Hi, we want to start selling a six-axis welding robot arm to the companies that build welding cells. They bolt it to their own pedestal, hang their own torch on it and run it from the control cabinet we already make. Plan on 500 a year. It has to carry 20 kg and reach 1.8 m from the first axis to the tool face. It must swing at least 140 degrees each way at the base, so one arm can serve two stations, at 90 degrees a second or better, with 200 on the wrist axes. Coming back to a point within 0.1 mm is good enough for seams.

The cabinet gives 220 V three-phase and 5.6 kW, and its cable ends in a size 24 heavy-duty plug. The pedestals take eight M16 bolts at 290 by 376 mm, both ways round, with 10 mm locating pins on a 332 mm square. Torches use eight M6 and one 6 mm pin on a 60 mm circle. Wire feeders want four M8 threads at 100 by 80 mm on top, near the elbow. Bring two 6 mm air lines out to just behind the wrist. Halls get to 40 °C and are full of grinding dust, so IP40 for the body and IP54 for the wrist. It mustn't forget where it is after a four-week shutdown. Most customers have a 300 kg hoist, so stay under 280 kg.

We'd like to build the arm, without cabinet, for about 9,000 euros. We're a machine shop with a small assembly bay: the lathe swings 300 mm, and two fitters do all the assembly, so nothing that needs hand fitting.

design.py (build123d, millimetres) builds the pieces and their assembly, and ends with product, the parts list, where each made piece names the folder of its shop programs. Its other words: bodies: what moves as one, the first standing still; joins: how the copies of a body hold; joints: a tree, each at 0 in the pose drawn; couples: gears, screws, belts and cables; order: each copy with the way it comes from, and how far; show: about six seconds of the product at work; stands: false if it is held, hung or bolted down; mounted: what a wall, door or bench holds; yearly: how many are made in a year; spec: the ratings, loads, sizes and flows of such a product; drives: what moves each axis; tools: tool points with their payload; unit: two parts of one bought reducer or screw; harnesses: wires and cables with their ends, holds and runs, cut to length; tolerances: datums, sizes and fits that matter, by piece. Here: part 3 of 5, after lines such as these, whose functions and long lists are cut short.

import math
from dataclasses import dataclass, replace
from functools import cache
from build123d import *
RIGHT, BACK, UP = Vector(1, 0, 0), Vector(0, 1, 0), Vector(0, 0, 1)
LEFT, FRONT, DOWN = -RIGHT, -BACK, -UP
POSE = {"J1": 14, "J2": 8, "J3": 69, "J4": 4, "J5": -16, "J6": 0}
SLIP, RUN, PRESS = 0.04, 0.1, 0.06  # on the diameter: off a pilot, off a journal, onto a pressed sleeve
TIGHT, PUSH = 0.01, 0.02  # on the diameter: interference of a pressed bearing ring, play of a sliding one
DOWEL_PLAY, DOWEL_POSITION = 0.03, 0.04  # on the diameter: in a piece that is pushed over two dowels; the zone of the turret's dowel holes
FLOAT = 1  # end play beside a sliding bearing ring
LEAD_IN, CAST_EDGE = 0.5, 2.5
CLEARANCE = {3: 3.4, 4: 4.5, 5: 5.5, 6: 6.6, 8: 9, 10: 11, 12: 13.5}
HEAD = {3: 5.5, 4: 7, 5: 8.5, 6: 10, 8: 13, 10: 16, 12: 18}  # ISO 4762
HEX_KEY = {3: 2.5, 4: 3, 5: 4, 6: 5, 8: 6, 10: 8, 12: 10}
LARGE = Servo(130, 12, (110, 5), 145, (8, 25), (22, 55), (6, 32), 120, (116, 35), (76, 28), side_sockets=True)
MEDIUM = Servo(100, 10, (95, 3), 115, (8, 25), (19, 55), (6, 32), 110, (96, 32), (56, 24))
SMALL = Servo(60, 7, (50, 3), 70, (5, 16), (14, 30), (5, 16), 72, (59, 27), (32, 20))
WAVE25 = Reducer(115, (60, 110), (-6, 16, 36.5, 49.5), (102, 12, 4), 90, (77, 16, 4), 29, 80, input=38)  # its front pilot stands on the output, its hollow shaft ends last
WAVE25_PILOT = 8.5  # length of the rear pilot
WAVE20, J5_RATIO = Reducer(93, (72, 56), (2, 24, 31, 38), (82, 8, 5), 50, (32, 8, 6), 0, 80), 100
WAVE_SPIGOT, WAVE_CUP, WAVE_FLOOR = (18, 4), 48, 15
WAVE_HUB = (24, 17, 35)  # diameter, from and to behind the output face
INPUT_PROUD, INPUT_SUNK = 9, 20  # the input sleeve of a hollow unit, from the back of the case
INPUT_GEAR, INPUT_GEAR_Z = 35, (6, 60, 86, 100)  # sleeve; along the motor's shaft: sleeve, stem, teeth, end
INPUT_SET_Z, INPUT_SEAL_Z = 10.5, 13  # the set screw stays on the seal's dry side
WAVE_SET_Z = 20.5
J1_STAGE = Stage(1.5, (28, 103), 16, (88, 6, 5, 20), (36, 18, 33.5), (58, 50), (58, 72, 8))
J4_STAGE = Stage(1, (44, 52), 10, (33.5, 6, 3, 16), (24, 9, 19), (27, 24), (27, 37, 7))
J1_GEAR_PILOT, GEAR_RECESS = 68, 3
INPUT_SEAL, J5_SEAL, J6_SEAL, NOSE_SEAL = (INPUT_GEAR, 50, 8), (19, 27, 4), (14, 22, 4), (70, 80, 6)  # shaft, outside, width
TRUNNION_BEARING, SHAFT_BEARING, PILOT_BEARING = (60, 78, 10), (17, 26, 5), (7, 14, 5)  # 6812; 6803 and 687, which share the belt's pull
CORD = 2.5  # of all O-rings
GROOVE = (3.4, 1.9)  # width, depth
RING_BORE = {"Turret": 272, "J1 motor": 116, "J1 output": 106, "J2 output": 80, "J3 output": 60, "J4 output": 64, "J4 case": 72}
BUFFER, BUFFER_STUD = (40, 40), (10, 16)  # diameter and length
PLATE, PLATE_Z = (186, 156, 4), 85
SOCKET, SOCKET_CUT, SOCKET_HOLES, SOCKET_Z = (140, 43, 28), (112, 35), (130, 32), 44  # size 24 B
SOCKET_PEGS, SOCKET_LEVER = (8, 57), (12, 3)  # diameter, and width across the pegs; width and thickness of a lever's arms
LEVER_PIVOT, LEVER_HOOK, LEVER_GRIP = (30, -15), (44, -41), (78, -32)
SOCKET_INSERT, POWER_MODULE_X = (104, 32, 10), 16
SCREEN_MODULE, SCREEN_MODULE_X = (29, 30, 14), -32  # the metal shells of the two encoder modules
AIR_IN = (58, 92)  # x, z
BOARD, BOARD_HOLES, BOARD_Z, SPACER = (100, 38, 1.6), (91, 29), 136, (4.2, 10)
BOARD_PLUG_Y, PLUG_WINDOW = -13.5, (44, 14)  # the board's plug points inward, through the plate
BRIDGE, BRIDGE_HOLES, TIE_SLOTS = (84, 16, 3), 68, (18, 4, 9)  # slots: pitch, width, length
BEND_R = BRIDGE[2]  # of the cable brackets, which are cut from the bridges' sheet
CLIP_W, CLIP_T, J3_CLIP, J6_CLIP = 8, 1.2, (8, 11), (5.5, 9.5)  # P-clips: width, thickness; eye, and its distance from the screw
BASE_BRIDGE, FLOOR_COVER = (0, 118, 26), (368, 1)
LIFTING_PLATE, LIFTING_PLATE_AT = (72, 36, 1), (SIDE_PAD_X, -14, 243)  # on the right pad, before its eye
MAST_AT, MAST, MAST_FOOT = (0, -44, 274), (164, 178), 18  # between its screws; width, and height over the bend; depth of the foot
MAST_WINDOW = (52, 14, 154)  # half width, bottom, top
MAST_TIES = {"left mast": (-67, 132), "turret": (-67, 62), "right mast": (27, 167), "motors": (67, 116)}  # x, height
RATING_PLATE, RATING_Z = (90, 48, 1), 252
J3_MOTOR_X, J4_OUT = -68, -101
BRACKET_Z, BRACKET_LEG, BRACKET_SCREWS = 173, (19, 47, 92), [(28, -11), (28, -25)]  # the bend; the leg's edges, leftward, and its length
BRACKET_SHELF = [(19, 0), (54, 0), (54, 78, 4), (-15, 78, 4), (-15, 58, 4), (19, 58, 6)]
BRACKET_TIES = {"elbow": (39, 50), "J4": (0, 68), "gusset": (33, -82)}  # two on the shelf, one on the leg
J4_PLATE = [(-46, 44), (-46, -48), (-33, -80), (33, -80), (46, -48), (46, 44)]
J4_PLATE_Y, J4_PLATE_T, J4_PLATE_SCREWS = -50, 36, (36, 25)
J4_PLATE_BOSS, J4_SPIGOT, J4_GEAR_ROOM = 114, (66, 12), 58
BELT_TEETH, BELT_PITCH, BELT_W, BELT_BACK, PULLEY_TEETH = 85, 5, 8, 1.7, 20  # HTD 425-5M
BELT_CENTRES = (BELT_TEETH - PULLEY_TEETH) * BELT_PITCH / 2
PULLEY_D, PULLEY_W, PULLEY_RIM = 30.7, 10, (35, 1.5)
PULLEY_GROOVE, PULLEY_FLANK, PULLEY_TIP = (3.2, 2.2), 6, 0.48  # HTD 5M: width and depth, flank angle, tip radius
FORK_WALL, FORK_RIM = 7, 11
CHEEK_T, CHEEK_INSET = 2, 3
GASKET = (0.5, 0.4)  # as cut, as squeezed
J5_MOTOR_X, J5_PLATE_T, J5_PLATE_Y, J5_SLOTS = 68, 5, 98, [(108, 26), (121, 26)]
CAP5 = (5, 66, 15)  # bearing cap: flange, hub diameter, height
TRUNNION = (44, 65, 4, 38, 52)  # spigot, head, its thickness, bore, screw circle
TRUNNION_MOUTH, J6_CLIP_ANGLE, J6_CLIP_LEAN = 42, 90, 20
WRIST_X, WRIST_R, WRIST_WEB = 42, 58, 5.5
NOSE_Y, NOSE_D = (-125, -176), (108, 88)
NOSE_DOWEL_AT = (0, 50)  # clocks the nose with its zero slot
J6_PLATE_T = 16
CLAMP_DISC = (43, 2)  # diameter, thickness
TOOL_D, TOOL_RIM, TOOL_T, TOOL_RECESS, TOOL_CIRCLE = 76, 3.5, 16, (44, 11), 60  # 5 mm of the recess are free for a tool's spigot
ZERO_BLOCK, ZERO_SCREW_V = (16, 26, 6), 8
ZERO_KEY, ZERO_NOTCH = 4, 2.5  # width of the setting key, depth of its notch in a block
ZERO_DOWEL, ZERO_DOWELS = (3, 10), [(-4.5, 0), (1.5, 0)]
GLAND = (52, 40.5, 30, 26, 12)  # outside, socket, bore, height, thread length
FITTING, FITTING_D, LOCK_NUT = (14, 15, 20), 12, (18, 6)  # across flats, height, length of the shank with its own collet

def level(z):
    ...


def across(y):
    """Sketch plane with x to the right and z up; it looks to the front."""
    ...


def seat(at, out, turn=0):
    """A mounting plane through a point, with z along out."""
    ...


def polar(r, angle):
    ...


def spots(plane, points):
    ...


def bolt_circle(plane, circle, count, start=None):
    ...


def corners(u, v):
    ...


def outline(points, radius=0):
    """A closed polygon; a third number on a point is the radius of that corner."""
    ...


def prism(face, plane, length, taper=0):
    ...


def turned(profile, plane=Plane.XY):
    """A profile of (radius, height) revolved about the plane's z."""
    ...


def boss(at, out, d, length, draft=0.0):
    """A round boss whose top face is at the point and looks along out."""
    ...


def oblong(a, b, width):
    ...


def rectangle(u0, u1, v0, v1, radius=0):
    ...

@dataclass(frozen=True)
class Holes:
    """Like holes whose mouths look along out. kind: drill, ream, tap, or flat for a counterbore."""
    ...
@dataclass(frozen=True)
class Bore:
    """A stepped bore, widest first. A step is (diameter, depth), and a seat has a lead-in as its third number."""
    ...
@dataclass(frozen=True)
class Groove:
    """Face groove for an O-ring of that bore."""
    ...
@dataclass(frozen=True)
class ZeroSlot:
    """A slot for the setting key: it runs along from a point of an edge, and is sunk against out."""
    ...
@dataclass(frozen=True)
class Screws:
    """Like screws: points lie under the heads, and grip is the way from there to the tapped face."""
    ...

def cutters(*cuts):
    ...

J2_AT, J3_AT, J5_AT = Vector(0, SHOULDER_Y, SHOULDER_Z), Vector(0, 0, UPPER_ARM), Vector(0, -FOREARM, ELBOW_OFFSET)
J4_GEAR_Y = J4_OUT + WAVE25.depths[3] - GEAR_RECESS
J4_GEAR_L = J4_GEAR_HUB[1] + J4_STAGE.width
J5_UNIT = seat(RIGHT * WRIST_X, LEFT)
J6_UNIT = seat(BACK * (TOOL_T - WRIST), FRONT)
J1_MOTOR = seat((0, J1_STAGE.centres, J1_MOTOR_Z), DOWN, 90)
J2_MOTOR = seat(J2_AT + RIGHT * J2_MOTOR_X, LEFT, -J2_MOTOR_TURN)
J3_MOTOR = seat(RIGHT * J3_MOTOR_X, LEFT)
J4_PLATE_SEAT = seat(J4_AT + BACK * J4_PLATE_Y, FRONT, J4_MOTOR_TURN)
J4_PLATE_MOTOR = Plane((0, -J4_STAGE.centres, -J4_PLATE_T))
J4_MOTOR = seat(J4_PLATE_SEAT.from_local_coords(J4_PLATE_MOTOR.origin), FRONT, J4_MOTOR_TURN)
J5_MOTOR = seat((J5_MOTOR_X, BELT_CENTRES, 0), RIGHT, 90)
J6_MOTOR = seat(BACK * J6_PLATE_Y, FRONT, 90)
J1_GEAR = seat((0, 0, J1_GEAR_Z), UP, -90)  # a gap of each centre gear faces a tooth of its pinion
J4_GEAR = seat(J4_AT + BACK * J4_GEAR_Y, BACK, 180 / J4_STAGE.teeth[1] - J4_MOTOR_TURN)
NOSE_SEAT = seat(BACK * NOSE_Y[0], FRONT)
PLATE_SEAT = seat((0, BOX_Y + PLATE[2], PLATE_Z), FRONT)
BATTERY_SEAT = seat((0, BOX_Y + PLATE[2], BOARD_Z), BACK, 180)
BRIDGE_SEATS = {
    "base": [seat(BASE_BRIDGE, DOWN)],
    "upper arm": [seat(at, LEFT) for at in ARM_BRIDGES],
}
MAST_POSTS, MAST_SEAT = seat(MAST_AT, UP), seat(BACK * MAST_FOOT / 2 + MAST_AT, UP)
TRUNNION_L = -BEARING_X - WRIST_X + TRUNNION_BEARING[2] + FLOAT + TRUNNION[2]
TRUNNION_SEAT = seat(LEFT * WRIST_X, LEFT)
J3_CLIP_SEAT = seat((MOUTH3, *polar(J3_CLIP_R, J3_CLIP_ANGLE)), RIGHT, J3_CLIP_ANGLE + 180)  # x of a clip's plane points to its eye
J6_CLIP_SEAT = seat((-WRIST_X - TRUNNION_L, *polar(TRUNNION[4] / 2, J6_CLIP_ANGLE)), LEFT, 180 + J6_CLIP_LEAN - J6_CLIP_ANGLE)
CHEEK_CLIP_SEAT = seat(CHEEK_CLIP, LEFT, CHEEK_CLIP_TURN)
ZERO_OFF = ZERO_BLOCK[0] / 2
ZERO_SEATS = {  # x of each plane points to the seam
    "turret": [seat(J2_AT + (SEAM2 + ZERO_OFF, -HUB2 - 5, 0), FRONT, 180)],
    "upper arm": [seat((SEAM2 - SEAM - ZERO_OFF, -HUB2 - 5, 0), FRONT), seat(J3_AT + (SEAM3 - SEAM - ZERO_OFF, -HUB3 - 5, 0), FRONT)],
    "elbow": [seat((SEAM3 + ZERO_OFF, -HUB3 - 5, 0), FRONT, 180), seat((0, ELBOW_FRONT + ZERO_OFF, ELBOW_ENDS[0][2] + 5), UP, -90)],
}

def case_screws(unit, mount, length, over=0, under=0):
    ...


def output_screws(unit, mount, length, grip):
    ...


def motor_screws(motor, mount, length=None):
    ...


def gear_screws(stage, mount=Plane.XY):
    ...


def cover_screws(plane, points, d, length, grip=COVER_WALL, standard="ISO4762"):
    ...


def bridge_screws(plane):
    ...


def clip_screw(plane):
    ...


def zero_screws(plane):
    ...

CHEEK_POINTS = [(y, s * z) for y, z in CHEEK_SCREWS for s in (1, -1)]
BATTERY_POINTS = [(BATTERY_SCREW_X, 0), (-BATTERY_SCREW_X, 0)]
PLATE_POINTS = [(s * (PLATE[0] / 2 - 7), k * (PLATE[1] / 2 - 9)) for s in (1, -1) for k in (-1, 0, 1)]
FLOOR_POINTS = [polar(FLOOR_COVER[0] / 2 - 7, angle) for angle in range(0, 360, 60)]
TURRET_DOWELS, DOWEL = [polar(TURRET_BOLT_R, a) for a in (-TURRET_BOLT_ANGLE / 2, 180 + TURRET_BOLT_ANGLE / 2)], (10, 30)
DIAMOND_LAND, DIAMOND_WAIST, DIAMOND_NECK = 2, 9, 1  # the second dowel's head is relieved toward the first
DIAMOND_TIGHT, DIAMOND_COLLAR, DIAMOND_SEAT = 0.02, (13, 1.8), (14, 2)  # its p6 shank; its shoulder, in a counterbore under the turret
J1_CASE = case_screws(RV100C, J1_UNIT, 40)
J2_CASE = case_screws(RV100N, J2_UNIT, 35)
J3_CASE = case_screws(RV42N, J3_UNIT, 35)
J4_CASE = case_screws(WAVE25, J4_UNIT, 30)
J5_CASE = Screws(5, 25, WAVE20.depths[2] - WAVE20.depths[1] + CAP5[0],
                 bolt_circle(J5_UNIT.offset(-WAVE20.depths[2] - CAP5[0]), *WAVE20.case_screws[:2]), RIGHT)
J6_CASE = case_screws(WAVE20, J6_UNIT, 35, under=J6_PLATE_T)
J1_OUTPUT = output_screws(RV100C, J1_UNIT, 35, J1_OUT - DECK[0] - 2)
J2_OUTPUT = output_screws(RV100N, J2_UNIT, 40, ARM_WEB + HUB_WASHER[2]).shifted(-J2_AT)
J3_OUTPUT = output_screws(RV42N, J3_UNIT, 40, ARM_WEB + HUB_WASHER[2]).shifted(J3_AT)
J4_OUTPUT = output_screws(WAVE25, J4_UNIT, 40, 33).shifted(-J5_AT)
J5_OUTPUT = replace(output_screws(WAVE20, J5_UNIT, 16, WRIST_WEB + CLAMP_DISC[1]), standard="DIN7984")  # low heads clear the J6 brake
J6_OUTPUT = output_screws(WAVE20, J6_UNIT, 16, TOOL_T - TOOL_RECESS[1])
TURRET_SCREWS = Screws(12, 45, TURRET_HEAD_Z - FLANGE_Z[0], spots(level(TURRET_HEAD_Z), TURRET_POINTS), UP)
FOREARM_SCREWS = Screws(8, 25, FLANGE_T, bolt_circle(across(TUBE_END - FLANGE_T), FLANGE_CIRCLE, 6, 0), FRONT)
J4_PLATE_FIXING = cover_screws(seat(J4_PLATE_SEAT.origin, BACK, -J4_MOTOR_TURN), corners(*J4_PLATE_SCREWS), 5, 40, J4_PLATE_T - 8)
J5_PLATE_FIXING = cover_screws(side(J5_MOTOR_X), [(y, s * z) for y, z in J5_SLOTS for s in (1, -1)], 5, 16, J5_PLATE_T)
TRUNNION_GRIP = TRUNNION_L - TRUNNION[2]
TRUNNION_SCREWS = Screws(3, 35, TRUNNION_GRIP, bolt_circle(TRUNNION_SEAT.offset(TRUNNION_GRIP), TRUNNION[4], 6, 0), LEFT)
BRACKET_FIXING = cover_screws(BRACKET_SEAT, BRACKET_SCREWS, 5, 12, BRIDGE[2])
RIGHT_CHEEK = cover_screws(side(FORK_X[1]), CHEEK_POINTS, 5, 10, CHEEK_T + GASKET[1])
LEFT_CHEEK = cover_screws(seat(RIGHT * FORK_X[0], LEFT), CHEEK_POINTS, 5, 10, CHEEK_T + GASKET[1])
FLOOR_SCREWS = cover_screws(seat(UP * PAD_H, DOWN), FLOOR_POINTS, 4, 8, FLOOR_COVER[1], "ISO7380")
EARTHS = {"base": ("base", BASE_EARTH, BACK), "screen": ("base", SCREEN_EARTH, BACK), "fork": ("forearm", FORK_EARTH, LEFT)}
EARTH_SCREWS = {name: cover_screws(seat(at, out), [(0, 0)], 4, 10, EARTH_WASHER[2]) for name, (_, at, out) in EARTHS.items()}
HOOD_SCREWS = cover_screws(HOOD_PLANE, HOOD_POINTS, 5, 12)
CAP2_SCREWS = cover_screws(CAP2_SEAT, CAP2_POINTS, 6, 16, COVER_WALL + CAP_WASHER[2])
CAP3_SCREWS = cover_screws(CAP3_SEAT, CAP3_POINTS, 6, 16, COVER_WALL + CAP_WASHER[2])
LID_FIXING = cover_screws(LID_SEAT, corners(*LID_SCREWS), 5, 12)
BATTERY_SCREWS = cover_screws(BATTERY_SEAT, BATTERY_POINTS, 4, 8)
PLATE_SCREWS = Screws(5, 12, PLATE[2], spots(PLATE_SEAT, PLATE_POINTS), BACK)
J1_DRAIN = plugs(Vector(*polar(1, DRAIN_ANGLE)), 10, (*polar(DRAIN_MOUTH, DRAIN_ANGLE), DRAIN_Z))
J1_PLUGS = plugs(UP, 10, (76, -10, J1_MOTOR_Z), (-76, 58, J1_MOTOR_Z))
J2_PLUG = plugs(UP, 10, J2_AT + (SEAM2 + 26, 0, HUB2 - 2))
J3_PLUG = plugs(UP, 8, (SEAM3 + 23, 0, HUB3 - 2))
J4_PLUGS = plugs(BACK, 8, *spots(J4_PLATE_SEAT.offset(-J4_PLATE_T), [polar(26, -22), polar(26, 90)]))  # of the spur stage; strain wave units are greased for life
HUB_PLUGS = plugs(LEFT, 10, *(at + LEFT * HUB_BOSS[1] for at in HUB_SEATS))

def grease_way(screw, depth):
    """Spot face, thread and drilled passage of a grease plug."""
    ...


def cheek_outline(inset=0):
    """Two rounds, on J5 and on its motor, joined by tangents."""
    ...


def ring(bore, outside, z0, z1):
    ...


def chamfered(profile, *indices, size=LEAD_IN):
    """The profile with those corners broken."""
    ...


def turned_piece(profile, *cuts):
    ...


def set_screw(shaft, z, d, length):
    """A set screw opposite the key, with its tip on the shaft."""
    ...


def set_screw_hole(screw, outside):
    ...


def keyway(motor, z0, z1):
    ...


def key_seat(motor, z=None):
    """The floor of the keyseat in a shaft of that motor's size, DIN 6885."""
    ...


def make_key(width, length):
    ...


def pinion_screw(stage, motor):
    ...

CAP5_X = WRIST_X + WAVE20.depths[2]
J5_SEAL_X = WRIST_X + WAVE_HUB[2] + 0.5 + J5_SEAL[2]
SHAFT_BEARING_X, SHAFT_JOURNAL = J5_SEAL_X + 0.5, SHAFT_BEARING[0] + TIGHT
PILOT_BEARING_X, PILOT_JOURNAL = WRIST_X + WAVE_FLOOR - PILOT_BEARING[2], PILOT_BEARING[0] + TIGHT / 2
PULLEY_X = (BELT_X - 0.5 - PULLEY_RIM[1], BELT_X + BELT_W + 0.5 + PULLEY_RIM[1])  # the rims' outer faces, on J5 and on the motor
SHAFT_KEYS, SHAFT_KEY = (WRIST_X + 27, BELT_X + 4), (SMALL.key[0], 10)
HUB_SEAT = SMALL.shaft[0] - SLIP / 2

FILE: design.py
SHAFT_STEPS = [  # diameter, from, to
    (PILOT_JOURNAL, PILOT_BEARING_X, WRIST_X + WAVE_FLOOR), (PILOT_BEARING[0] + 2, WRIST_X + WAVE_FLOOR, WRIST_X + WAVE_HUB[1]),
    (HUB_SEAT, WRIST_X + WAVE_HUB[1], WRIST_X + WAVE_HUB[2]), (J5_SEAL[0], WRIST_X + WAVE_HUB[2], SHAFT_BEARING_X),
    (SHAFT_JOURNAL, SHAFT_BEARING_X, PULLEY_X[0]), (HUB_SEAT, *PULLEY_X),
]
J5_SHAFT = chamfered([(0, PILOT_BEARING_X), *((d / 2, x) for d, *span in SHAFT_STEPS for x in span), (0, PULLEY_X[1])], 1, 5, 8, 10, 12, size=0.4)


def make_j5_shaft():
    """Carries the pulley and the wave generator; its seats and its hardened seal track are ground"""
    with BuildPart() as part:
        add(turned(J5_SHAFT))
        add([key_seat(SMALL, z) * make_key(*SHAFT_KEY) for z in SHAFT_KEYS], mode=Mode.SUBTRACT)
    return part.part


WAVE_BACK = WAVE20.depths[3] - WAVE20.depths[2]
CAP5_SEAL, CAP5_LIP, CAP5_SEAT = J5_SEAL_X - CAP5_X, SHAFT_BEARING_X + SHAFT_BEARING[2] - CAP5_X, SHAFT_BEARING[1] + PUSH
CAP5_FLOOR = CAP5_SEAL - J5_SEAL[2]
CAP5_TRENCH = (SHAFT_BEARING[1] + 12, WAVE20.pilots[1], CAP5_FLOOR, WAVE_BACK + 0.3)  # clears the back of the reducer: diameters, from, to
CAP5_PROFILE = chamfered([
    (WAVE20.pilots[1] / 2, 0), (WAVE20.rim / 2, 0), (WAVE20.rim / 2, CAP5[0]), (CAP5[1] / 2, CAP5[0]), (CAP5[1] / 2, CAP5[2]),
    (SHAFT_BEARING[1] / 2 - 1.2, CAP5[2]), (SHAFT_BEARING[1] / 2 - 1.2, CAP5_LIP), (CAP5_SEAT / 2, CAP5_LIP), (CAP5_SEAT / 2, CAP5_SEAL),
    (J5_SEAL[1] / 2, CAP5_SEAL), (J5_SEAL[1] / 2, CAP5_FLOOR), (WAVE20.pilots[1] / 2, CAP5_FLOOR)], 0, 2, 4, 10)
CAP5_CUTS = [Holes("drill", CLEARANCE[J5_CASE.d], CAP5[0], bolt_circle(level(0), *WAVE20.case_screws[:2]), DOWN, through=True)]


def make_j5_bearing_cap():
    """Closes the J5 reducer and holds the input shaft's bearing and seal"""
    with BuildPart() as part:
        add(turned_piece(CAP5_PROFILE, *CAP5_CUTS))
        add(turned(ring(*CAP5_TRENCH)), mode=Mode.SUBTRACT)
    return part.part


TRUNNION_JOURNAL = TRUNNION_BEARING[0] - PUSH  # the journal slides: the reducer alone locates the wrist
TRUNNION_PROFILE = chamfered([
    (TRUNNION[3] / 2, -5), ((TRUNNION[0] - SLIP) / 2, -5), ((TRUNNION[0] - SLIP) / 2, 0), (TRUNNION_JOURNAL / 2, 0), (TRUNNION_JOURNAL / 2, TRUNNION_GRIP),
    (TRUNNION[1] / 2, TRUNNION_GRIP), (TRUNNION[1] / 2, TRUNNION_L), (TRUNNION_MOUTH / 2, TRUNNION_L), (TRUNNION_MOUTH / 2, 5), (TRUNNION[3] / 2, 0)],
    0, 1, 3, 6, 7, size=0.8)
TRUNNION_BOLTS = replace(TRUNNION_SCREWS, points=tuple(map(TRUNNION_SEAT.to_local_coords, TRUNNION_SCREWS.points)), out=UP)
TRUNNION_CUTS = [TRUNNION_BOLTS.sunk(TRUNNION[2]), TRUNNION_BOLTS.clear(), clip_screw(seat(TRUNNION_SEAT.to_local_coords(J6_CLIP_SEAT.origin), UP)).tapped()]


def make_trunnion():
    """Hollow journal of the wrist, on liquid gasket. It goes in, and comes out, through the left cheek's bearing and lip seal"""
    return turned_piece(TRUNNION_PROFILE, *TRUNNION_CUTS)


J6_PLATE_FLOOR = J6_PLATE_T - WAVE_BACK - 0.5
J6_SEAL_Z = J6_PLATE_FLOOR - J6_SEAL[2]
J6_PLATE_PROFILE = chamfered([
    (SMALL.pilot[0] / 2, 0), ((WAVE20.rim - SLIP) / 2, 0), ((WAVE20.rim - SLIP) / 2, J6_PLATE_T), (WAVE20.pilots[1] / 2, J6_PLATE_T),
    (WAVE20.pilots[1] / 2, J6_PLATE_FLOOR), (J6_SEAL[1] / 2, J6_PLATE_FLOOR), (J6_SEAL[1] / 2, J6_SEAL_Z), (J6_SEAL[1] / 2 - 2, J6_SEAL_Z),
    (J6_SEAL[1] / 2 - 2, SMALL.pilot[1] + 0.5), (SMALL.pilot[0] / 2, SMALL.pilot[1] + 0.5)], 0, 1, 2, 3, 5)
J6_PLATE_CUTS = [
    Holes("drill", CLEARANCE[J6_CASE.d], J6_PLATE_T, bolt_circle(level(0), *WAVE20.case_screws[:2]), DOWN, through=True),
    motor_screws(SMALL, Plane.XY).tapped(through=J6_PLATE_T),
]


def make_j6_motor_plate():
    """Centres the J6 motor on its reducer, and both in the wrist"""
    return turned_piece(J6_PLATE_PROFILE, *J6_PLATE_CUTS)


NOSE_L, NOSE_BORE, NOSE_ROOM, NOSE_SCREW_Z = NOSE_Y[0] - NOSE_Y[1], WAVE20.rim + RUN, 22, 4.5
NOSE_PROFILE = chamfered([
    (NOSE_BORE / 2, 0), (NOSE_D[0] / 2, 0), (NOSE_D[1] / 2, NOSE_L), (NOSE_SEAL[1] / 2, NOSE_L), (NOSE_SEAL[1] / 2, NOSE_L - NOSE_SEAL[2] - 1),
    (WAVE20.pilots[0] / 2 + 1, NOSE_L - NOSE_SEAL[2] - 1), (WAVE20.pilots[0] / 2 + 1, NOSE_ROOM), (NOSE_BORE / 2, NOSE_ROOM)], 0, 2, 3, size=1)
NOSE_WAYS = [Vector(*polar(1, angle)) for angle in (30, 150, 270)]
NOSE_CUTS = [Holes("tap", 4, 9, (way * NOSE_D[0] / 2 + UP * NOSE_SCREW_Z,), way, through=True) for way in NOSE_WAYS]
NOSE_END_CUTS = [
    Holes("ream", ZERO_DOWEL[0], ZERO_DOWEL[1] / 2 + LEAD_IN, spots(level(0), [NOSE_DOWEL_AT]), DOWN),
    ZeroSlot(Vector(0, NOSE_D[1] / 2, NOSE_L), UP, FRONT, 2.5, 5),  # J6
]


def make_nose():
    return turned_piece(NOSE_PROFILE, *NOSE_CUTS, *NOSE_END_CUTS)


TOOL_PROFILE = chamfered([
    (WAVE_SPIGOT[0] / 2, -TOOL_T), (NOSE_SEAL[0] / 2, -TOOL_T), (NOSE_SEAL[0] / 2, -TOOL_RIM), (TOOL_D / 2, -TOOL_RIM), (TOOL_D / 2, 0),
    (TOOL_RECESS[0] / 2, 0), (TOOL_RECESS[0] / 2, -TOOL_RECESS[1]), (WAVE_SPIGOT[0] / 2, -TOOL_RECESS[1])], 0, 1, 4, 5)
TOOL_CUTS = [
    Holes("tap", 6, 10, bolt_circle(level(0), TOOL_CIRCLE, 8), UP),
    Holes("ream", 6, 8, spots(level(0), [(0, TOOL_CIRCLE / 2)]), UP),
    output_screws(WAVE20, level(-TOOL_T), J6_OUTPUT.length, J6_OUTPUT.grip).clear(),
    ZeroSlot(Vector(0, TOOL_D / 2), UP, FRONT, 2.5, TOOL_RIM + LEAD_IN),  # J6
]


def make_tool_flange():
    return turned_piece(TOOL_PROFILE, *TOOL_CUTS)


PULLEY_L = PULLEY_RIM[1] + PULLEY_W
PULLEY_PROFILE = chamfered([
    (SMALL.shaft[0] / 2, 0), (PULLEY_RIM[0] / 2, 0), (PULLEY_RIM[0] / 2, PULLEY_RIM[1]), (PULLEY_D / 2, PULLEY_RIM[1]), (PULLEY_D / 2, PULLEY_L),
    (SMALL.shaft[0] / 2, PULLEY_L)], 0, 5)
PULLEY_SCREW = set_screw(SMALL.shaft[0], PULLEY_RIM[1] + PULLEY_W / 2, 3, 5)  # in the floor of a groove, so that all teeth stay whole
PULLEY_ROOT = PULLEY_D / 2 - PULLEY_GROOVE[1] + PULLEY_GROOVE[0] / 2


def pulley_groove():
    """One side of a groove on +x: its floor, both ends of the flank, and the end of the tip's round."""
    r, out, along = PULLEY_GROOVE[0] / 2, Vector(*polar(1, 90 + PULLEY_FLANK)), Vector(*polar(1, PULLEY_FLANK))
    start = Vector(PULLEY_ROOT, 0) + out * r
    beside = start + out * PULLEY_TIP
    flank = math.sqrt((PULLEY_D / 2 - PULLEY_TIP) ** 2 - beside.dot(out) ** 2) - beside.dot(along)
    return Vector(PULLEY_ROOT - r, 0), start, start + along * flank, (beside + along * flank).normalized() * PULLEY_D / 2


def make_pulley():
    """HTD 5M pulley with one rim; the two stand opposite ways and guide the belt between them"""
    floor, *flank = pulley_groove()
    sides = [[(p.X, s * p.Y) for p in flank] + [(PULLEY_D, s * flank[-1].Y)] for s in (1, -1)]
    with BuildSketch() as groove:
        with BuildLine():
            ThreePointArc(sides[0][0], floor, sides[1][0])
            for start, end, tip, beyond in sides:
                TangentArc(end, tip, tangent=Line(start, end) % 1)
                Line(tip, beyond)
            Line(sides[0][-1], sides[1][-1])
        make_face()
    with BuildPart() as part:
        add(turned(PULLEY_PROFILE))
        with BuildSketch(level(PULLEY_RIM[1])):
            with PolarLocations(0, PULLEY_TEETH):
                add(groove.face())
        extrude(amount=PULLEY_W, mode=Mode.SUBTRACT)
        add(keyway(SMALL, 0, PULLEY_L), mode=Mode.SUBTRACT)
        add(cutters(set_screw_hole(PULLEY_SCREW, PULLEY_D)), mode=Mode.SUBTRACT)
    return part.part


# ================================================================ milled and sheet pieces
J4_SEAL_Y = J4_GEAR_Y + J4_GEAR_L + 2
J4_GEAR_DEPTH = J4_SEAL_Y - J4_PLATE_Y + J4_SPIGOT[1]
J4_PLATE_BOLTS, J4_PLATE_PLUGS, J4_PLATE_BRACKET = (
    replace(screws, points=tuple(map(J4_PLATE_SEAT.to_local_coords, screws.points)), out=DOWN) for screws in (J4_PLATE_FIXING, J4_PLUGS, BRACKET_FIXING))
J4_PLATE_CUTS = [
    Bore(UP * J4_SPIGOT[1], UP, ((J4_GEAR_ROOM, J4_GEAR_DEPTH), (J4_STAGE.seal[1], J4_GEAR_DEPTH + J4_STAGE.seal[2], LEAD_IN),
                                 (J4_STAGE.sleeve[0] + 2, J4_SPIGOT[1] + J4_PLATE_T + 0.5))),
    Bore(J4_PLATE_MOTOR.origin, DOWN, ((SMALL.pilot[0], SMALL.pilot[1] + 0.5, LEAD_IN), (SMALL.pilot[0] - 1, SMALL.shaft[1] + 1))),
    Groove((0, 0, 0), UP, RING_BORE["J4 case"]), motor_screws(SMALL, J4_PLATE_MOTOR).tapped(), J4_PLATE_BRACKET.tapped(),
    J4_PLATE_BOLTS.sunk(J4_PLATE_T - J4_PLATE_BOLTS.grip), J4_PLATE_BOLTS.clear(), *grease_way(J4_PLATE_PLUGS, J4_MOTOR.origin.Y - J4_SEAL_Y + 1)[1:],
]


def j4_plate_outline():
    return outline(J4_PLATE, 14)


def make_j4_motor_plate():
    """Houses the J4 spur stage and its grease, on a spigot in line with the reducer; the motor sits on liquid gasket"""
    with BuildPart() as part:
        add(prism(j4_plate_outline(), Plane.XY, -J4_PLATE_T))
        add(turned(chamfered(ring(0, J4_SPIGOT[0] - SLIP, 0, J4_SPIGOT[1]), 2, size=1)))
        add(cutters(*J4_PLATE_CUTS), mode=Mode.SUBTRACT)
    return part.part


J5_PLATE_CUTS = [motor_screws(SMALL, Plane.XY).tapped(through=J5_PLATE_T)]


def make_j5_motor_plate():
    """Slides in its slots to tension the belt"""
    half, front = SMALL.frame / 2 + 3, J5_PLATE_Y - BELT_CENTRES
    with BuildPart() as part:
        with BuildSketch():
            add(outline([(front, -half, 3), (half - 2, -half, 14), (half - 2, half, 14), (front, half, 3)]))
            Circle(SMALL.pilot[0] / 2 + 0.2, mode=Mode.SUBTRACT)
            with Locations([(y - BELT_CENTRES, s * z) for y, z in J5_SLOTS for s in (1, -1)]):
                SlotCenterToCenter(3, CLEARANCE[J5_PLATE_FIXING.d], mode=Mode.SUBTRACT)
        extrude(amount=J5_PLATE_T)
        add(cutters(*J5_PLATE_CUTS), mode=Mode.SUBTRACT)
    return part.part


def make_j5_clamp_disc():
    """Spreads the load of the J5 output screws over the wrist's aluminium web"""
    with BuildPart() as part:
        with BuildSketch():
            Circle(CLAMP_DISC[0] / 2)
            with Locations(*bolt_circle(Plane.XY, *WAVE20.output_screws[:2])):
                Circle(CLEARANCE[J5_OUTPUT.d] / 2, mode=Mode.SUBTRACT)
        extrude(amount=CLAMP_DISC[1])
    return part.part


def make_cheek_cover():
    with BuildPart() as part:
        with BuildSketch():
            add(cheek_outline(CHEEK_INSET))
            with Locations(CHEEK_POINTS):
                Circle(CLEARANCE[RIGHT_CHEEK.d] / 2, mode=Mode.SUBTRACT)
        extrude(amount=CHEEK_T)
    return part.part


def make_cheek_gasket():
    """Keeps spray and dust out of the fork"""
    with BuildPart() as part:
        with BuildSketch():
            add(cheek_outline())
            add(cheek_outline(FORK_RIM), mode=Mode.SUBTRACT)
            with Locations(CHEEK_POINTS):
                Circle(6.5)
                Circle(RIGHT_CHEEK.d / 2, mode=Mode.SUBTRACT)
            add(cheek_outline(CHEEK_INSET - 0.5), mode=Mode.INTERSECT)
        extrude(amount=GASKET[0])
    return part.part


def make_floor_cover():
    """Closes the cable room under the base"""
    with BuildPart() as part:
        with BuildSketch():
            Circle(FLOOR_COVER[0] / 2)
            with Locations(FLOOR_POINTS):
                Circle(CLEARANCE[FLOOR_SCREWS.d] / 2 + 0.25, mode=Mode.SUBTRACT)
        extrude(amount=FLOOR_COVER[1])
    return part.part


def make_cable_bridge():
    """The bar that a cable tie holds the harness to."""
    with BuildPart() as part:
        with BuildSketch():
            RectangleRounded(*BRIDGE[:2], 4)
            with GridLocations(BRIDGE_HOLES, 0, 2, 1):
                Circle(CLEARANCE[5] / 2, mode=Mode.SUBTRACT)
            with GridLocations(TIE_SLOTS[0], 0, 2, 1):
                RectangleRounded(*TIE_SLOTS[1:], 1, mode=Mode.SUBTRACT)
        extrude(amount=BRIDGE[2])
    return part.part


def bracket_face(points, ties=(), holes=(), window=None):
    """One face of a cable bracket, with a pair of slots for each tie."""
    with BuildSketch() as sketch:
        add(outline(points))
        for tie in ties:
            with Locations(tie), GridLocations(TIE_SLOTS[0], 0, 2, 1):
                RectangleRounded(*TIE_SLOTS[1:], 1, mode=Mode.SUBTRACT)
        for hole in holes:
            with Locations(hole):
                Circle(CLEARANCE[5] / 2, mode=Mode.SUBTRACT)
        if window:
            add(window, mode=Mode.SUBTRACT)
    return sketch.face()


FOLDED = Plane((0, BEND_R, BRIDGE[2] + BEND_R), RIGHT, FRONT)  # the inner face of a bracket's flange


def bent_bracket(foot, flange, span):
    """The foot lies on z = 0 and ends at y = 0, where a square bend of that span in x leads to the flange."""
    t = BRIDGE[2]
    with BuildPart() as part:
        extrude(foot, t, UP)
        revolve(across(0) * rectangle(*span, 0, t), Axis((0, 0, t + BEND_R), RIGHT), 90)
        extrude(FOLDED * flange, t, BACK)
    return part.part


def mast_faces():
    half, height, (side_x, bottom, top) = MAST[0] / 2, MAST[1], MAST_WINDOW
    foot = [(half, 0), (-half, 0), (-half, -MAST_FOOT, 4), (half, -MAST_FOOT, 4)]
    frame = [(-half, 0), (half, 0), (half, height, 30), (-half, height, 30)]
    return (bracket_face(foot, holes=[(s * BRIDGE_HOLES / 2, -MAST_FOOT / 2) for s in (1, -1)]),
            bracket_face(frame, MAST_TIES.values(), window=rectangle(-side_x, side_x, bottom, top, 10)), (-half, half))


def make_cable_mast():
    """Holds the leads high over the J1 sleeve, so that they twist along the turret's whole height"""
    return bent_bracket(*mast_faces())


def elbow_bracket_faces():
    (near, far, length), wide = BRACKET_LEG, BRACKET_SHELF[1][0]
    leg = [(wide, 0), (near, 0), (near, -length, 4), (far, -length, 4), (far, -length / 2), (wide, -length / 4)]
    return (bracket_face(leg, [BRACKET_TIES["gusset"]], BRACKET_SCREWS),
            bracket_face(BRACKET_SHELF, [BRACKET_TIES["elbow"], BRACKET_TIES["J4"]]), (near, wide))


def make_elbow_cable_bracket():
    """Holds the harness behind its gland, the wrist leads on the J4 axis, and the J3 leads in the gusset"""
    return bent_bracket(*elbow_bracket_faces())


SOCKET_AT, BOARD_V = (0, SOCKET_Z - PLATE_Z), BOARD_Z - PLATE_Z
SOCKET_POINTS = [(u, SOCKET_AT[1] + v) for u, v in corners(SOCKET_HOLES[0] / 2, SOCKET_HOLES[1] / 2)]
SPACER_POINTS = [(u, BOARD_V + v) for u, v in corners(BOARD_HOLES[0] / 2, BOARD_HOLES[1] / 2)]
AIR_POINTS = [(s * AIR_IN[0], AIR_IN[1] - PLATE_Z) for s in (1, -1)]
PLATE_CUTS = [Holes(kind, d, PLATE[2], spots(level(0), points), DOWN, through=True) for kind, d, points in (
    ("tap", 4, SOCKET_POINTS + [(u, BOARD_V) for u, _ in BATTERY_POINTS]), ("drill", SPACER[0], SPACER_POINTS))]


def make_connector_plate():
    """Closes the base's connector box"""
    with BuildPart() as part:
        with BuildSketch():
            RectangleRounded(*PLATE[:2], 5)
            with Locations(SOCKET_AT):
                RectangleRounded(*SOCKET_CUT, 2, mode=Mode.SUBTRACT)
            with Locations(PLATE_POINTS):
                Circle(CLEARANCE[PLATE_SCREWS.d] / 2, mode=Mode.SUBTRACT)
            with Locations(AIR_POINTS):
                Circle(FITTING_D / 2 + 0.2, mode=Mode.SUBTRACT)
            with Locations((0, BOARD_V + BOARD_PLUG_Y)):
                RectangleRounded(*PLUG_WINDOW, 3, mode=Mode.SUBTRACT)
        extrude(amount=PLATE[2])
        add(cutters(*PLATE_CUTS), mode=Mode.SUBTRACT)
    return part.part


ZERO_CUTS = [
    zero_screws(Plane.XY).clear(), Holes("ream", ZERO_DOWEL[0] + DOWEL_PLAY, ZERO_BLOCK[2], spots(level(ZERO_BLOCK[2]), ZERO_DOWELS), UP, through=True),
    ZeroSlot(Vector(ZERO_OFF, 0, ZERO_BLOCK[2]), UP, LEFT, ZERO_NOTCH, ZERO_BLOCK[2] + 0.2),
]


def zero_block_outline():
    return outline(corners(ZERO_BLOCK[0] / 2, ZERO_BLOCK[1] / 2), 1)


def make_zero_block():
    with BuildPart() as part:
        with BuildSketch():
            add(zero_block_outline())
        extrude(amount=ZERO_BLOCK[2])
        add(cutters(*ZERO_CUTS), mode=Mode.SUBTRACT)
    return part.part


def make_rating_plate():
    with BuildPart() as part:
        with BuildSketch():
            RectangleRounded(*RATING_PLATE[:2], 3)
        extrude(amount=RATING_PLATE[2])
    return part.part


def make_lifting_plate():
    """Shows the three lifting legs in use"""
    with BuildPart() as part:
        with BuildSketch():
            RectangleRounded(*LIFTING_PLATE[:2], 3)
        extrude(amount=LIFTING_PLATE[2])
    return part.part


BOARD_HOLE_D = 3.2
HOLDER_AT, HOLDER_PEGS, HOLDER_PEG_D = (-26, 8), [(2.75, 6), (49.23, -6)], 2.64  # Keystone 2460 AA holder, from its plus pin


def make_battery_board():
    """Keeps the encoders' turn counts while the cabinet is off"""
    with BuildPart() as part:
        with BuildSketch():
            Rectangle(*BOARD[:2])
            with GridLocations(*BOARD_HOLES, 2, 2):
                Circle(BOARD_HOLE_D / 2, mode=Mode.SUBTRACT)
            with Locations(HOLDER_AT), Locations(HOLDER_PEGS):
                Circle(HOLDER_PEG_D / 2, mode=Mode.SUBTRACT)
        extrude(amount=BOARD[2])
    return part.part


# ================================================================ bought units
def make_stator(motor):
    """The motor's frame with its windings, end shields and bearings."""
    relief = HEAD[motor.screw[0]] / 2 + 1.5
    corner = motor.circle / math.sqrt(8) - relief
    with BuildPart() as part:
        with BuildSketch():
            Rectangle(motor.frame, motor.frame)
            Circle(motor.circle / 2 + relief - 1, mode=Mode.INTERSECT)
        extrude(amount=-motor.stator)
        with BuildSketch(level(-motor.flange)):
            with PolarLocations(0, 4):
                add(rectangle(corner, motor.frame, corner, motor.frame, relief))
        extrude(amount=-motor.stator, mode=Mode.SUBTRACT)
        add(turned(chamfered(ring(0, motor.pilot[0] - SLIP, 0, motor.pilot[1]), 2)))
        add([turned(rotor_profile(motor, RUN / 2)), *cutters(motor_screws(motor, Plane.XY).clear())], mode=Mode.SUBTRACT)
    return part.part


def rotor_profile(motor, gap=0):
    shaft, core = motor.shaft[0] / 2 - SLIP / 4 + gap, motor.frame / 4 + 10 * gap
    front, back = gap - 1.5 * motor.flange, motor.flange - motor.stator - gap
    tail = -motor.stator - motor.brake[1] - motor.encoder[1] / 2 - 10 * gap
    return [(0, tail), (shaft, tail), (shaft, back), (core, back), (core, front), (shaft, front), (shaft, motor.shaft[1]), (0, motor.shaft[1])]


def make_rotor(motor):
    with BuildPart() as part:
        add(turned(chamfered(rotor_profile(motor), 6)))
        add(key_seat(motor) * make_key(*motor.key), mode=Mode.SUBTRACT)
    return part.part


def sockets(motor):
    """The mouths of the power and brake socket and of the encoder socket."""
    rear = -motor.stator - motor.brake[1]
    if motor.side_sockets:
        return seat((motor.brake[0] / 2 + 10, 0, rear + motor.brake[1] / 2), RIGHT), seat((motor.encoder[0] / 2 + 10, 0, rear - motor.encoder[1] / 2), RIGHT)
    return tuple(seat((s * (motor.encoder[0] / 2 + 6.5), 0, rear - 10), DOWN, 90) for s in (1, -1))


def turned_sockets(motor):
    """The mouths of a small motor's sockets, with their swivelling housings set to face sideways."""
    return tuple(Plane(mouth.origin + (0, half, 4.5), UP, BACK) for mouth, half in zip(sockets(motor), (8, 6)))


def motor_tail(motor, size, z, socket):
    with BuildPart() as part:
        add(turned(chamfered(ring(0, size[0], z - size[1], z), 1, size=2 if motor.side_sockets else 0.5)))
        add(socket)
        add(turned(rotor_profile(motor, RUN / 2)), mode=Mode.SUBTRACT)
    return part.part


def make_brake(motor):
    mouth = sockets(motor)[0]
    socket = boss(mouth.origin, mouth.z_dir, 21, 14) if motor.side_sockets else prism(rectangle(-8, 8, -6, 6), mouth, -11)
    return motor_tail(motor, motor.brake, -motor.stator, socket)


def make_encoder(motor):
    mouth = sockets(motor)[1]
    socket = boss(mouth.origin, mouth.z_dir, 15, 14) if motor.side_sockets else prism(rectangle(-6, 6, -9, 5), mouth, -10)
    return motor_tail(motor, motor.encoder, -motor.stator - motor.brake[1], socket)


def case_outside(unit):
    front, back, (z0, z1, z2, z3) = (unit.pilots[0] - SLIP) / 2, (unit.pilots[1] - SLIP) / 2, unit.depths
    rim = (unit.rim - RUN) / 2
    return chamfered([(0, -z0), (front, -z0), (front, -z1), (rim, -z1), (rim, -z2), (back, -z2), (back, -z3), (0, -z3)], 1, 6)


def case_holes(unit):
    return case_screws(unit, Plane.XY, 0).clear()


def carrier_profile(unit, gap=0):
    """The output carrier with its cranks and lobed discs, held between the two angular bearings."""
    r, (z0, *_, z3) = (unit.output - SLIP) / 2 + gap, unit.depths
    return [(0, 0), (r, 0), (r, -z0 - 6), (r + 4, -z0 - 10), (r + 4, 10 - z3), (r, 6 - z3), (r, -z3), (0, -z3)]


def pilot_ring(unit):
    """Bore and place of the O-ring on a unit's rear pilot."""
    return unit.pilots[1] - 4, -unit.depths[2] - (2.5 if unit is WAVE20 else 7)


def pilot_groove(unit):
    bore, z = pilot_ring(unit)
    return turned(ring(bore, unit.rim, z - GROOVE[0] / 2, z + GROOVE[0] / 2))


def make_cycloid_case(unit):
    with BuildPart() as part:
        add(turned(case_outside(unit)))
        add([turned(carrier_profile(unit, RUN / 2)), pilot_groove(unit)], mode=Mode.SUBTRACT)
        add(cutters(case_holes(unit)), mode=Mode.SUBTRACT)
    return part.part


def output_holes(unit):
    circle, count, d = unit.output_screws
    return Holes("tap", d, 2 * d + (2 if unit.bore else 0), bolt_circle(Plane.XY, circle, count), UP, through=True)


def make_cycloid_carrier(unit):
    back = -unit.depths[3]
    with BuildPart() as part:
        add(turned(chamfered(carrier_profile(unit), 1)))
        add([turned(ring(0, unit.bore, back, 0)), *cutters(output_holes(unit))], mode=Mode.SUBTRACT)
        if unit.input:
            add(turned(ring(0, unit.input + RUN, back, back + INPUT_SUNK + RUN)), mode=Mode.SUBTRACT)
    return part.part


def make_cycloid_input(unit, stage):
    """The hollow sun sleeve that drives the cranks; it stands in the centre gear's frame."""
    with BuildPart() as part:
        add(turned(ring(unit.bore, unit.input, -INPUT_PROUD - INPUT_SUNK, 0)))
        add(turned(chamfered(ring(unit.bore, J1_GEAR_PILOT - SLIP, 0, GEAR_RECESS - 0.5), 2)))
        add(cutters(gear_screws(stage).tapped()), mode=Mode.SUBTRACT)
    return part.part


def hollow_output_profile(gap=0):
    """Circular spline and inner ring of the crossed rollers of the J4 unit."""
    r, spigot, (proud, z1, *_) = WAVE25.output / 2 + gap, (WAVE25.pilots[0] - SLIP) / 2, WAVE25.depths
    return [(0, -proud), (spigot, -proud), (spigot, 0), (r, 0), (r, -z1 - 2), (r + 2.5, -z1 - 5), (r, -z1 - 8), (r, -z1 - 10 - gap), (0, -z1 - 10 - gap)]


def hollow_shaft_profile(gap=0):
    """Its hollow shaft with the wave generator, which runs in two sealed bearings of the unit."""
    r, bore, (proud, z1, _, end) = (WAVE25.input - SLIP) / 2 + gap, 0 if gap else WAVE25.bore / 2, WAVE25.depths
    return [(bore, -proud), (r, -proud), (r, gap - 4), (r + 12, gap - 4), (r + 12, -z1 - gap), (r, -z1 - gap), (r, -end), (bore, -end)]


def make_hollow_wave_case():
    (_, z1, z2, _), rim, pilot = WAVE25.depths, WAVE25.rim / 2, (WAVE25.pilots[1] - SLIP) / 2
    with BuildPart() as part:
        add(turned(chamfered([(0, -z1), (rim, -z1), (rim, WAVE25_PILOT - z2), (pilot, WAVE25_PILOT - z2), (pilot, -z2), (0, -z2)], 1, 4)))
        add([turned(hollow_output_profile(RUN / 2)), turned(hollow_shaft_profile(RUN / 2)), *cutters(case_holes(WAVE25))], mode=Mode.SUBTRACT)
    return part.part


def make_hollow_wave_output():
    with BuildPart() as part:
        add(turned(chamfered(hollow_output_profile(), 1, 3)))
        add([turned(hollow_shaft_profile(RUN / 2)), *cutters(output_holes(WAVE25))], mode=Mode.SUBTRACT)
    return part.part


def make_hollow_wave_shaft():
    """It stands in the centre gear's frame."""
    profile = [(r, J4_OUT - J4_GEAR_Y - z) for r, z in hollow_shaft_profile()]
    return turned_piece(chamfered(profile, 6, size=0.3), gear_screws(J4_STAGE).tapped())


def input_screw(motor):
    return set_screw(motor.shaft[0], INPUT_SET_Z, 4, 5)


def make_input_gear(motor):
    z0, z1, z2, z3 = INPUT_GEAR_Z
    r, bore, end = INPUT_GEAR / 2, motor.shaft[0] / 2, motor.shaft[1]
    with BuildPart() as part:
        add(turned(chamfered([(bore, z0), (r, z0), (r, z1), (r - 7, z1), (r - 7, z2), (r - 3, z2), (r - 3, z3), (0, z3), (0, end), (bore, end)], 0, 2, 6, size=1)))
        add([keyway(motor, z0, end), *cutters(set_screw_hole(input_screw(motor), INPUT_GEAR))], mode=Mode.SUBTRACT)
    return part.part


def flexspline_profile(gap=0):
    """Output flange, inner ring of the crossed rollers and the flexible cup."""
    r, cup = WAVE20.output / 2 + gap, WAVE_CUP / 2 + gap
    back = -WAVE20.depths[3 if gap else 2]
    return [(0, 0), (r, 0), (r, -5), (r + 4, -9), (r, -13), (cup, -14), (cup, back), (0, back)]


def make_circular_spline():
    with BuildPart() as part:
        add(turned(case_outside(WAVE20)))
        add([turned(flexspline_profile(RUN / 2)), pilot_groove(WAVE20), *cutters(case_holes(WAVE20))], mode=Mode.SUBTRACT)
    return part.part


def make_flexspline():
    with BuildPart() as part:
        add(turned(flexspline_profile()))
        add(turned(chamfered(ring(0, WAVE_SPIGOT[0] - SLIP, 0, WAVE_SPIGOT[1]), 2)))
        add([turned(ring(0, WAVE_CUP - 2, -WAVE20.depths[2], -WAVE_FLOOR)), *cutters(output_holes(WAVE20))], mode=Mode.SUBTRACT)
        add(Bore(DOWN * WAVE_FLOOR, DOWN, ((PILOT_BEARING[1] + PUSH, PILOT_BEARING[2] + FLOAT, LEAD_IN),)).solids(), mode=Mode.SUBTRACT)
    return part.part


WAVE_SCREW = set_screw(SMALL.shaft[0], -WAVE_SET_Z, 4, 5)


def make_wave_generator():
    hub, z0, z1 = WAVE_HUB
    with BuildPart() as part:
        add(turned(chamfered(ring(SMALL.shaft[0], hub, -z1, -z0), 0)))
        add(turned(ring(hub, WAVE_CUP - 2 - RUN, -z0 - 13.5, -z0 - 7)))
        add([keyway(SMALL, -z1, -z0), *cutters(set_screw_hole(WAVE_SCREW, hub))], mode=Mode.SUBTRACT)
    return part.part


def make_belt():
    with BuildPart() as part:
        with BuildSketch():
            add(oblong((0, 0), (BELT_CENTRES, 0), PULLEY_D + 2 * BELT_BACK))
            add(oblong((0, 0), (BELT_CENTRES, 0), PULLEY_D), mode=Mode.SUBTRACT)
        extrude(amount=BELT_W)
    return part.part


def raceway(size, gap=0):
    """The outside of a bearing's inner ring, with the groove that the balls run in."""
    bore, outside, width = size
    r, depth = (bore + 0.32 * (outside - bore)) / 2 + gap, 0.05 * (outside - bore)
    return [(r, 0.3 * width), (r - depth, 0.5 * width, 0.2 * width), (r, 0.7 * width)]


def make_inner_ring(size):
    (bore, _, width), groove = size, raceway(size)
    return turned_piece(chamfered([(bore / 2, width), (bore / 2, 0), (groove[0][0], 0), *groove, (groove[0][0], width)], 0, 1, size=0.4))

def make_outer_ring(size):
    """The outer ring with balls and shields."""
    (bore, outside, width), balls = size, raceway(size, RUN / 2)
    land = (outside - 0.3 * (outside - bore)) / 2
    half = [(balls[0][0], 0.3), (land, 0.3), (land, 0), (outside / 2, 0)]
    return turned_piece(chamfered(half + [(r, width - z) for r, z in half[::-1]] + balls[::-1], 3, 4, size=0.4))


def make_lip_seal(size):
    shaft, outside, width = (size[0] - 0.4) / 2, size[1] / 2, size[2]
    return turned_piece([(shaft + 1, 0), (outside - 0.5, 0), (outside, 0.5), (outside, width - 0.5), (outside - 0.5, width), (outside - 1.5, width), (outside - 1.5, 1.5),
                         (shaft + 2.5, 1.5), (shaft + 2, width - 1), (shaft + 0.6, width - 1), (shaft, width - 2)])


def make_o_ring(bore):
    with BuildPart() as part:
        Torus((bore + CORD) / 2, CORD / 2)
    return part.part


def make_screw(screws):
    d, length, tip = screws.d, screws.length, min(0.12 * screws.d, 0.6)
    shank = [(0, -length), (d / 2 - tip, -length), (d / 2, tip - length), (d / 2, 0)]
    head, key = {
        "ISO4762": ([(HEAD[d] / 2, 0), (HEAD[d] / 2, 0.9 * d), (HEAD[d] / 2 - 0.09 * d, d), (0, d)], HEX_KEY[d]),
        "ISO7380": ([(0.95 * d, 0), (0.95 * d, 0.1 * d), (0.6 * d, 0.55 * d, 0.5 * d), (0, 0.55 * d)], 0.6 * d),
        "DIN7984": ([(HEAD[d] / 2, 0), (HEAD[d] / 2, 0.6 * d), (HEAD[d] / 2 - d / 15, 2 * d / 3), (0, 2 * d / 3)], 2 * d / 3),
        **dict.fromkeys(("ISO4026", "DIN906"), ([(0, 0)], d / 2)),
    }[screws.standard]
    with BuildPart() as part:
        add(turned(shank + head))
        with BuildSketch(level(head[-1][1])):
            RegularPolygon(key / 2, 6, major_radius=False)
        extrude(amount=-0.45 * d, mode=Mode.SUBTRACT)
    return part.part


def make_dowel(size):
    return turned_piece(chamfered(ring(0, size[0], 0, size[1]), 1, 2, size=0.6))


def make_diamond_pin():
    """A shouldered pin whose head bears on two lands only, and is relieved along x"""
    d, length = DOWEL
    shank = length / 2 - DIAMOND_SEAT[1]
    flank = [(DIAMOND_LAND / 2, -d / 2), (DIAMOND_WAIST / 2, 0), (DIAMOND_LAND / 2, d / 2)]
    with BuildPart() as part:
        add(make_dowel(DOWEL))
        add(turned(ring(DIAMOND_WAIST - 1, d, length / 2, length / 2 + DIAMOND_NECK)), mode=Mode.SUBTRACT)
        with BuildSketch(level(length / 2)):
            Circle(d)
            add(outline(flank + [(-x, -y) for x, y in flank]), mode=Mode.SUBTRACT)
        extrude(amount=length / 2, mode=Mode.SUBTRACT)
        add(turned(chamfered(ring(0, d + DIAMOND_TIGHT, 0, shank), 1, size=0.6)))
        add(turned(ring(0, DIAMOND_COLLAR[0], shank, shank + DIAMOND_COLLAR[1])))
    return part.part


def make_washer(size):
    return turned_piece(ring(*size[:2], 0, size[2]))


def make_spacer():
    return turned_piece(ring(3, SPACER[0], 0, SPACER[1]))


def make_buffer():
    """Meets the turret's lug 2.5 degrees beyond the range of J1, and gives up to 24 mm; it is renewed after a crash"""
    (d, length), (thread, stud) = BUFFER, BUFFER_STUD
    return turned_piece(chamfered([(0, -stud), (thread / 2, -stud), (thread / 2, 0), (d / 2, 0), (d / 2, length), (0, length)], 1, 4, size=1))


def make_gland():
    outside, socket, bore, height, thread = GLAND
    with BuildPart() as part:
        add(turned(chamfered([(bore / 2, -thread), (18, -thread), (18, 0), (outside / 2 - 2, 0), (outside / 2 - 2, 4), (outside / 2, 4), (outside / 2, height),
                              (socket / 2, height), (socket / 2, 8), (bore / 2, 8)], 0, 1, 6, 7, size=1)))
        with BuildSketch(level(4)):
            Circle(outside)
            RegularPolygon(outside / 2 - 2, 6, major_radius=False, mode=Mode.SUBTRACT)
        extrude(amount=8, mode=Mode.SUBTRACT)
    return part.part


def clip_eye(size):
    return Vector(size[1], 0, size[0] / 2 + CLIP_T)


def make_p_clip(size):
    eye = clip_eye(size)
    with BuildPart() as part:
        with BuildSketch(Plane.XZ):
            add(rectangle(-CLIP_W / 2, eye.X, 0, 2 * CLIP_T))
            with Locations((eye.X, eye.Z)):
                Circle(eye.Z)
                Circle(size[0] / 2, mode=Mode.SUBTRACT)
        extrude(amount=CLIP_W / 2, both=True)
        add(cutters(clip_screw(Plane.XY).clear()), mode=Mode.SUBTRACT)
    return part.part


def make_air_fitting():
    (flats, height, shank), r = FITTING, FITTING_D / 2
    with BuildPart() as part:
        with BuildSketch():
            RegularPolygon(flats / 2, 6, major_radius=False)
        extrude(amount=4)
        add(turned([(0, -shank), (5, -shank), (5, 1.5 - shank), (4.5, 1.5 - shank), (4.5, 3 - shank), (r, 3 - shank),
                    (r, height - 3), (4.5, height - 3), (4.5, height - 1.5), (6.5, height - 1.5), (6.5, height), (0, height)]))
        add(turned([(0, -shank), (3, -shank), (3, -4), (2, -4), (2, 2), (3, 2), (3, height), (0, height)]), mode=Mode.SUBTRACT)
    return part.part


def make_lock_nut():
    with BuildPart() as part:
        with BuildSketch():
            RegularPolygon(LOCK_NUT[0] / 2, 6, major_radius=False)
            Circle(FITTING_D / 2, mode=Mode.SUBTRACT)
        extrude(amount=LOCK_NUT[1])
    return part.part


def make_blanking_plug():
    return turned_piece([(0, 2), (3, 2), (3, 31), (4.5, 33), (4.5, 36), (0, 36)])


def socket_lever():
    """One of the two locking levers, shut; it opens over the housing's end."""
    (width, thickness), half = SOCKET_LEVER, SOCKET[1] / 2
    with BuildPart() as part:
        with BuildSketch(across(half + thickness), across(-half)):
            add([oblong(LEVER_PIVOT, LEVER_GRIP, width), oblong(LEVER_PIVOT, LEVER_HOOK, width)])
        extrude(amount=thickness)
        for centre, d, span in ((LEVER_GRIP, width, SOCKET[1]), (LEVER_PIVOT, *SOCKET_PEGS)):
            with BuildSketch(Plane.XZ), Locations(centre):
                Circle(d / 2)
            extrude(amount=span / 2, both=True)
    return part.solid()


def make_socket():
    """Bulkhead housing with its modular insert; z = 0 is the plate's outer face, and it opens to -z."""
    length, width, height = SOCKET
    with BuildPart() as part:
        with BuildSketch():
            RectangleRounded(length, width, 4)
            with GridLocations(*SOCKET_HOLES, 2, 2):
                Circle(CLEARANCE[4] / 2, mode=Mode.SUBTRACT)
        extrude(amount=-SOCKET_SCREWS.grip)
        with BuildSketch():
            RectangleRounded(length - 20, width, 4)
        extrude(amount=-height)
        add([socket_lever(), socket_lever().mirror(Plane.YZ)])
        with BuildSketch(level(-height)):
            RectangleRounded(*SOCKET_CUT, 2)
            RectangleRounded(*SOCKET_INSERT[:2], 2, mode=Mode.SUBTRACT)
        extrude(amount=height - 8, mode=Mode.SUBTRACT)
        with BuildSketch():
            RectangleRounded(*SOCKET_INSERT[:2], 2)
        extrude(amount=SOCKET_INSERT[2])
        with BuildSketch(), Locations((SCREEN_MODULE_X, 0)):
            RectangleRounded(*SCREEN_MODULE[:2], 2)
        extrude(amount=SCREEN_MODULE[2])
    return part.part


# ================================================================ where every copy stands
LINKS = ["base", "turret", "upper arm", "elbow", "forearm", "wrist", "flange"]
AXES = {"J1": (Vector(), UP), "J2": (J2_AT, LEFT), "J3": (J3_AT, LEFT), "J4": (J5_AT, BACK), "J5": (Vector(), LEFT), "J6": (Vector(), FRONT)}
FRAMES = {"base": Location()}
for parent, link, (joint, (origin, direction)) in zip(LINKS, LINKS[1:], AXES.items()):
    FRAMES[link] = FRAMES[parent] * Location(origin, direction, POSE[joint])

J5_INPUT = seat((0, 0, 0), RIGHT)
MOTORS = {  # size, the link that carries it, its mount
    "J1": (LARGE, "turret", J1_MOTOR), "J2": (LARGE, "turret", J2_MOTOR), "J3": (MEDIUM, "elbow", J3_MOTOR),
    "J4": (SMALL, "elbow", J4_MOTOR), "J5": (SMALL, "forearm", J5_MOTOR), "J6": (SMALL, "wrist", J6_MOTOR),
}
SHAFTS = {f"{joint} rotor": place for joint, (_, *place) in MOTORS.items()}
SHAFTS |= {"J1 gear": ("turret", J1_GEAR), "J4 gear": ("elbow", J4_GEAR), "J5 input": ("forearm", J5_INPUT)}
FRAMES |= {shaft: FRAMES[link] for shaft, (link, _) in SHAFTS.items()}

PULLEY_SEATS = [("J5 input", J5_INPUT.offset(PULLEY_X[0])), ("J5 rotor", Plane((PULLEY_X[1], BELT_CENTRES, 0), UP, LEFT))]
BOARD_SEAT = BATTERY_SEAT.offset(SPACER[1] - PLATE[2])
SOCKET_SCREWS = Screws(4, 8, 4, spots(PLATE_SEAT.offset(-4), SOCKET_POINTS), BACK)
BOARD_SCREWS = cover_screws(BOARD_SEAT, corners(BOARD_HOLES[0] / 2, BOARD_HOLES[1] / 2), 3, 6, BOARD[2])


def mounted(screws, plane):
    return replace(screws, points=tuple(map(plane.from_local_coords, screws.points)), out=plane.from_local_coords(screws.out) - plane.origin)


# The reducers' cap screws are class 12.9; they and all set screws go in with thread locker.
SCREWS = {  # name: the bodies and patterns in which it is used
    "J1 case screw": [("turret", J1_CASE)], "J1 output screw": [("base", J1_OUTPUT)], "J1 gear screw": [("J1 gear", gear_screws(J1_STAGE, J1_GEAR))],
    "J2 case screw": [("turret", J2_CASE)], "J2 output screw": [("upper arm", J2_OUTPUT)],
    "J3 case screw": [("elbow", J3_CASE)], "J3 output screw": [("upper arm", J3_OUTPUT)],
    "J4 case screw": [("elbow", J4_CASE)], "J4 output screw": [("forearm", J4_OUTPUT)], "J4 gear screw": [("J4 gear", gear_screws(J4_STAGE, J4_GEAR))],
    "J5 case screw": [("forearm", J5_CASE)], "J5 output screw": [("wrist", J5_OUTPUT)],
    "J6 case screw": [("wrist", J6_CASE)], "J6 output screw": [("flange", J6_OUTPUT)],
    **{f"{joint} motor screw": [(link, motor_screws(motor, mount, 12 if joint == "J5" else None))] for joint, (motor, link, mount) in MOTORS.items()},
    "Turret screw": [("turret", TURRET_SCREWS)], "Forearm screw": [("forearm", FOREARM_SCREWS)], "Trunnion screw": [("wrist", TRUNNION_SCREWS)],
    "J4 plate screw": [("elbow", J4_PLATE_FIXING)], "J5 plate screw": [("forearm", J5_PLATE_FIXING)],
    "Hood screw": [("turret", HOOD_SCREWS)], "Cap screw": [("turret", CAP2_SCREWS), ("elbow", CAP3_SCREWS)], "Lid screw": [("elbow", LID_FIXING)],
    "Cheek screw": [("forearm", RIGHT_CHEEK), ("forearm", LEFT_CHEEK)],
    "Plate screw": [("base", PLATE_SCREWS)], "Socket screw": [("base", SOCKET_SCREWS)], "Board screw": [("base", BOARD_SCREWS)],
    "Earth screw": [(EARTHS[name][0], screw) for name, screw in EARTH_SCREWS.items()], "Battery cover screw": [("base", BATTERY_SCREWS)],
    "Floor screw": [("base", FLOOR_SCREWS)], "Clip screw": [("elbow", clip_screw(J3_CLIP_SEAT)), ("wrist", clip_screw(J6_CLIP_SEAT)), ("forearm", clip_screw(CHEEK_CLIP_SEAT))],
    "Bracket screw": [("turret", bridge_screws(MAST_POSTS)), ("elbow", BRACKET_FIXING)],
    "Bridge screw": [(link, bridge_screws(plane)) for link, planes in BRIDGE_SEATS.items() for plane in planes],
    "Zero block screw": [(link, zero_screws(plane)) for link, planes in ZERO_SEATS.items() for plane in planes],
    "Large grease plug": [("turret", J1_PLUGS), ("turret", J2_PLUG), ("upper arm", HUB_PLUGS), ("base", J1_DRAIN)],
    "Medium grease plug": [("elbow", J3_PLUG), ("elbow", J4_PLUGS)],
    "Hub set screw": [
        ("J1 rotor", mounted(pinion_screw(J1_STAGE, LARGE), J1_MOTOR)), ("J2 rotor", mounted(input_screw(LARGE), J2_MOTOR)),
        ("J3 rotor", mounted(input_screw(MEDIUM), J3_MOTOR)), ("J4 rotor", mounted(pinion_screw(J4_STAGE, SMALL), J4_MOTOR)),
        ("J5 input", mounted(WAVE_SCREW, J5_UNIT)), ("J6 rotor", mounted(WAVE_SCREW, Plane(J6_UNIT.origin, UP, FRONT)))],
    "Pulley set screw": [(shaft, mounted(PULLEY_SCREW, plane)) for shaft, plane in PULLEY_SEATS],
    "Nose set screw": [("wrist", mounted(Screws(4, 6, 0, (way * (J6_PLATE_PROFILE[3][0] + 6) + UP * NOSE_SCREW_Z,), way, "ISO4026"), NOSE_SEAT)) for way in NOSE_WAYS],
}
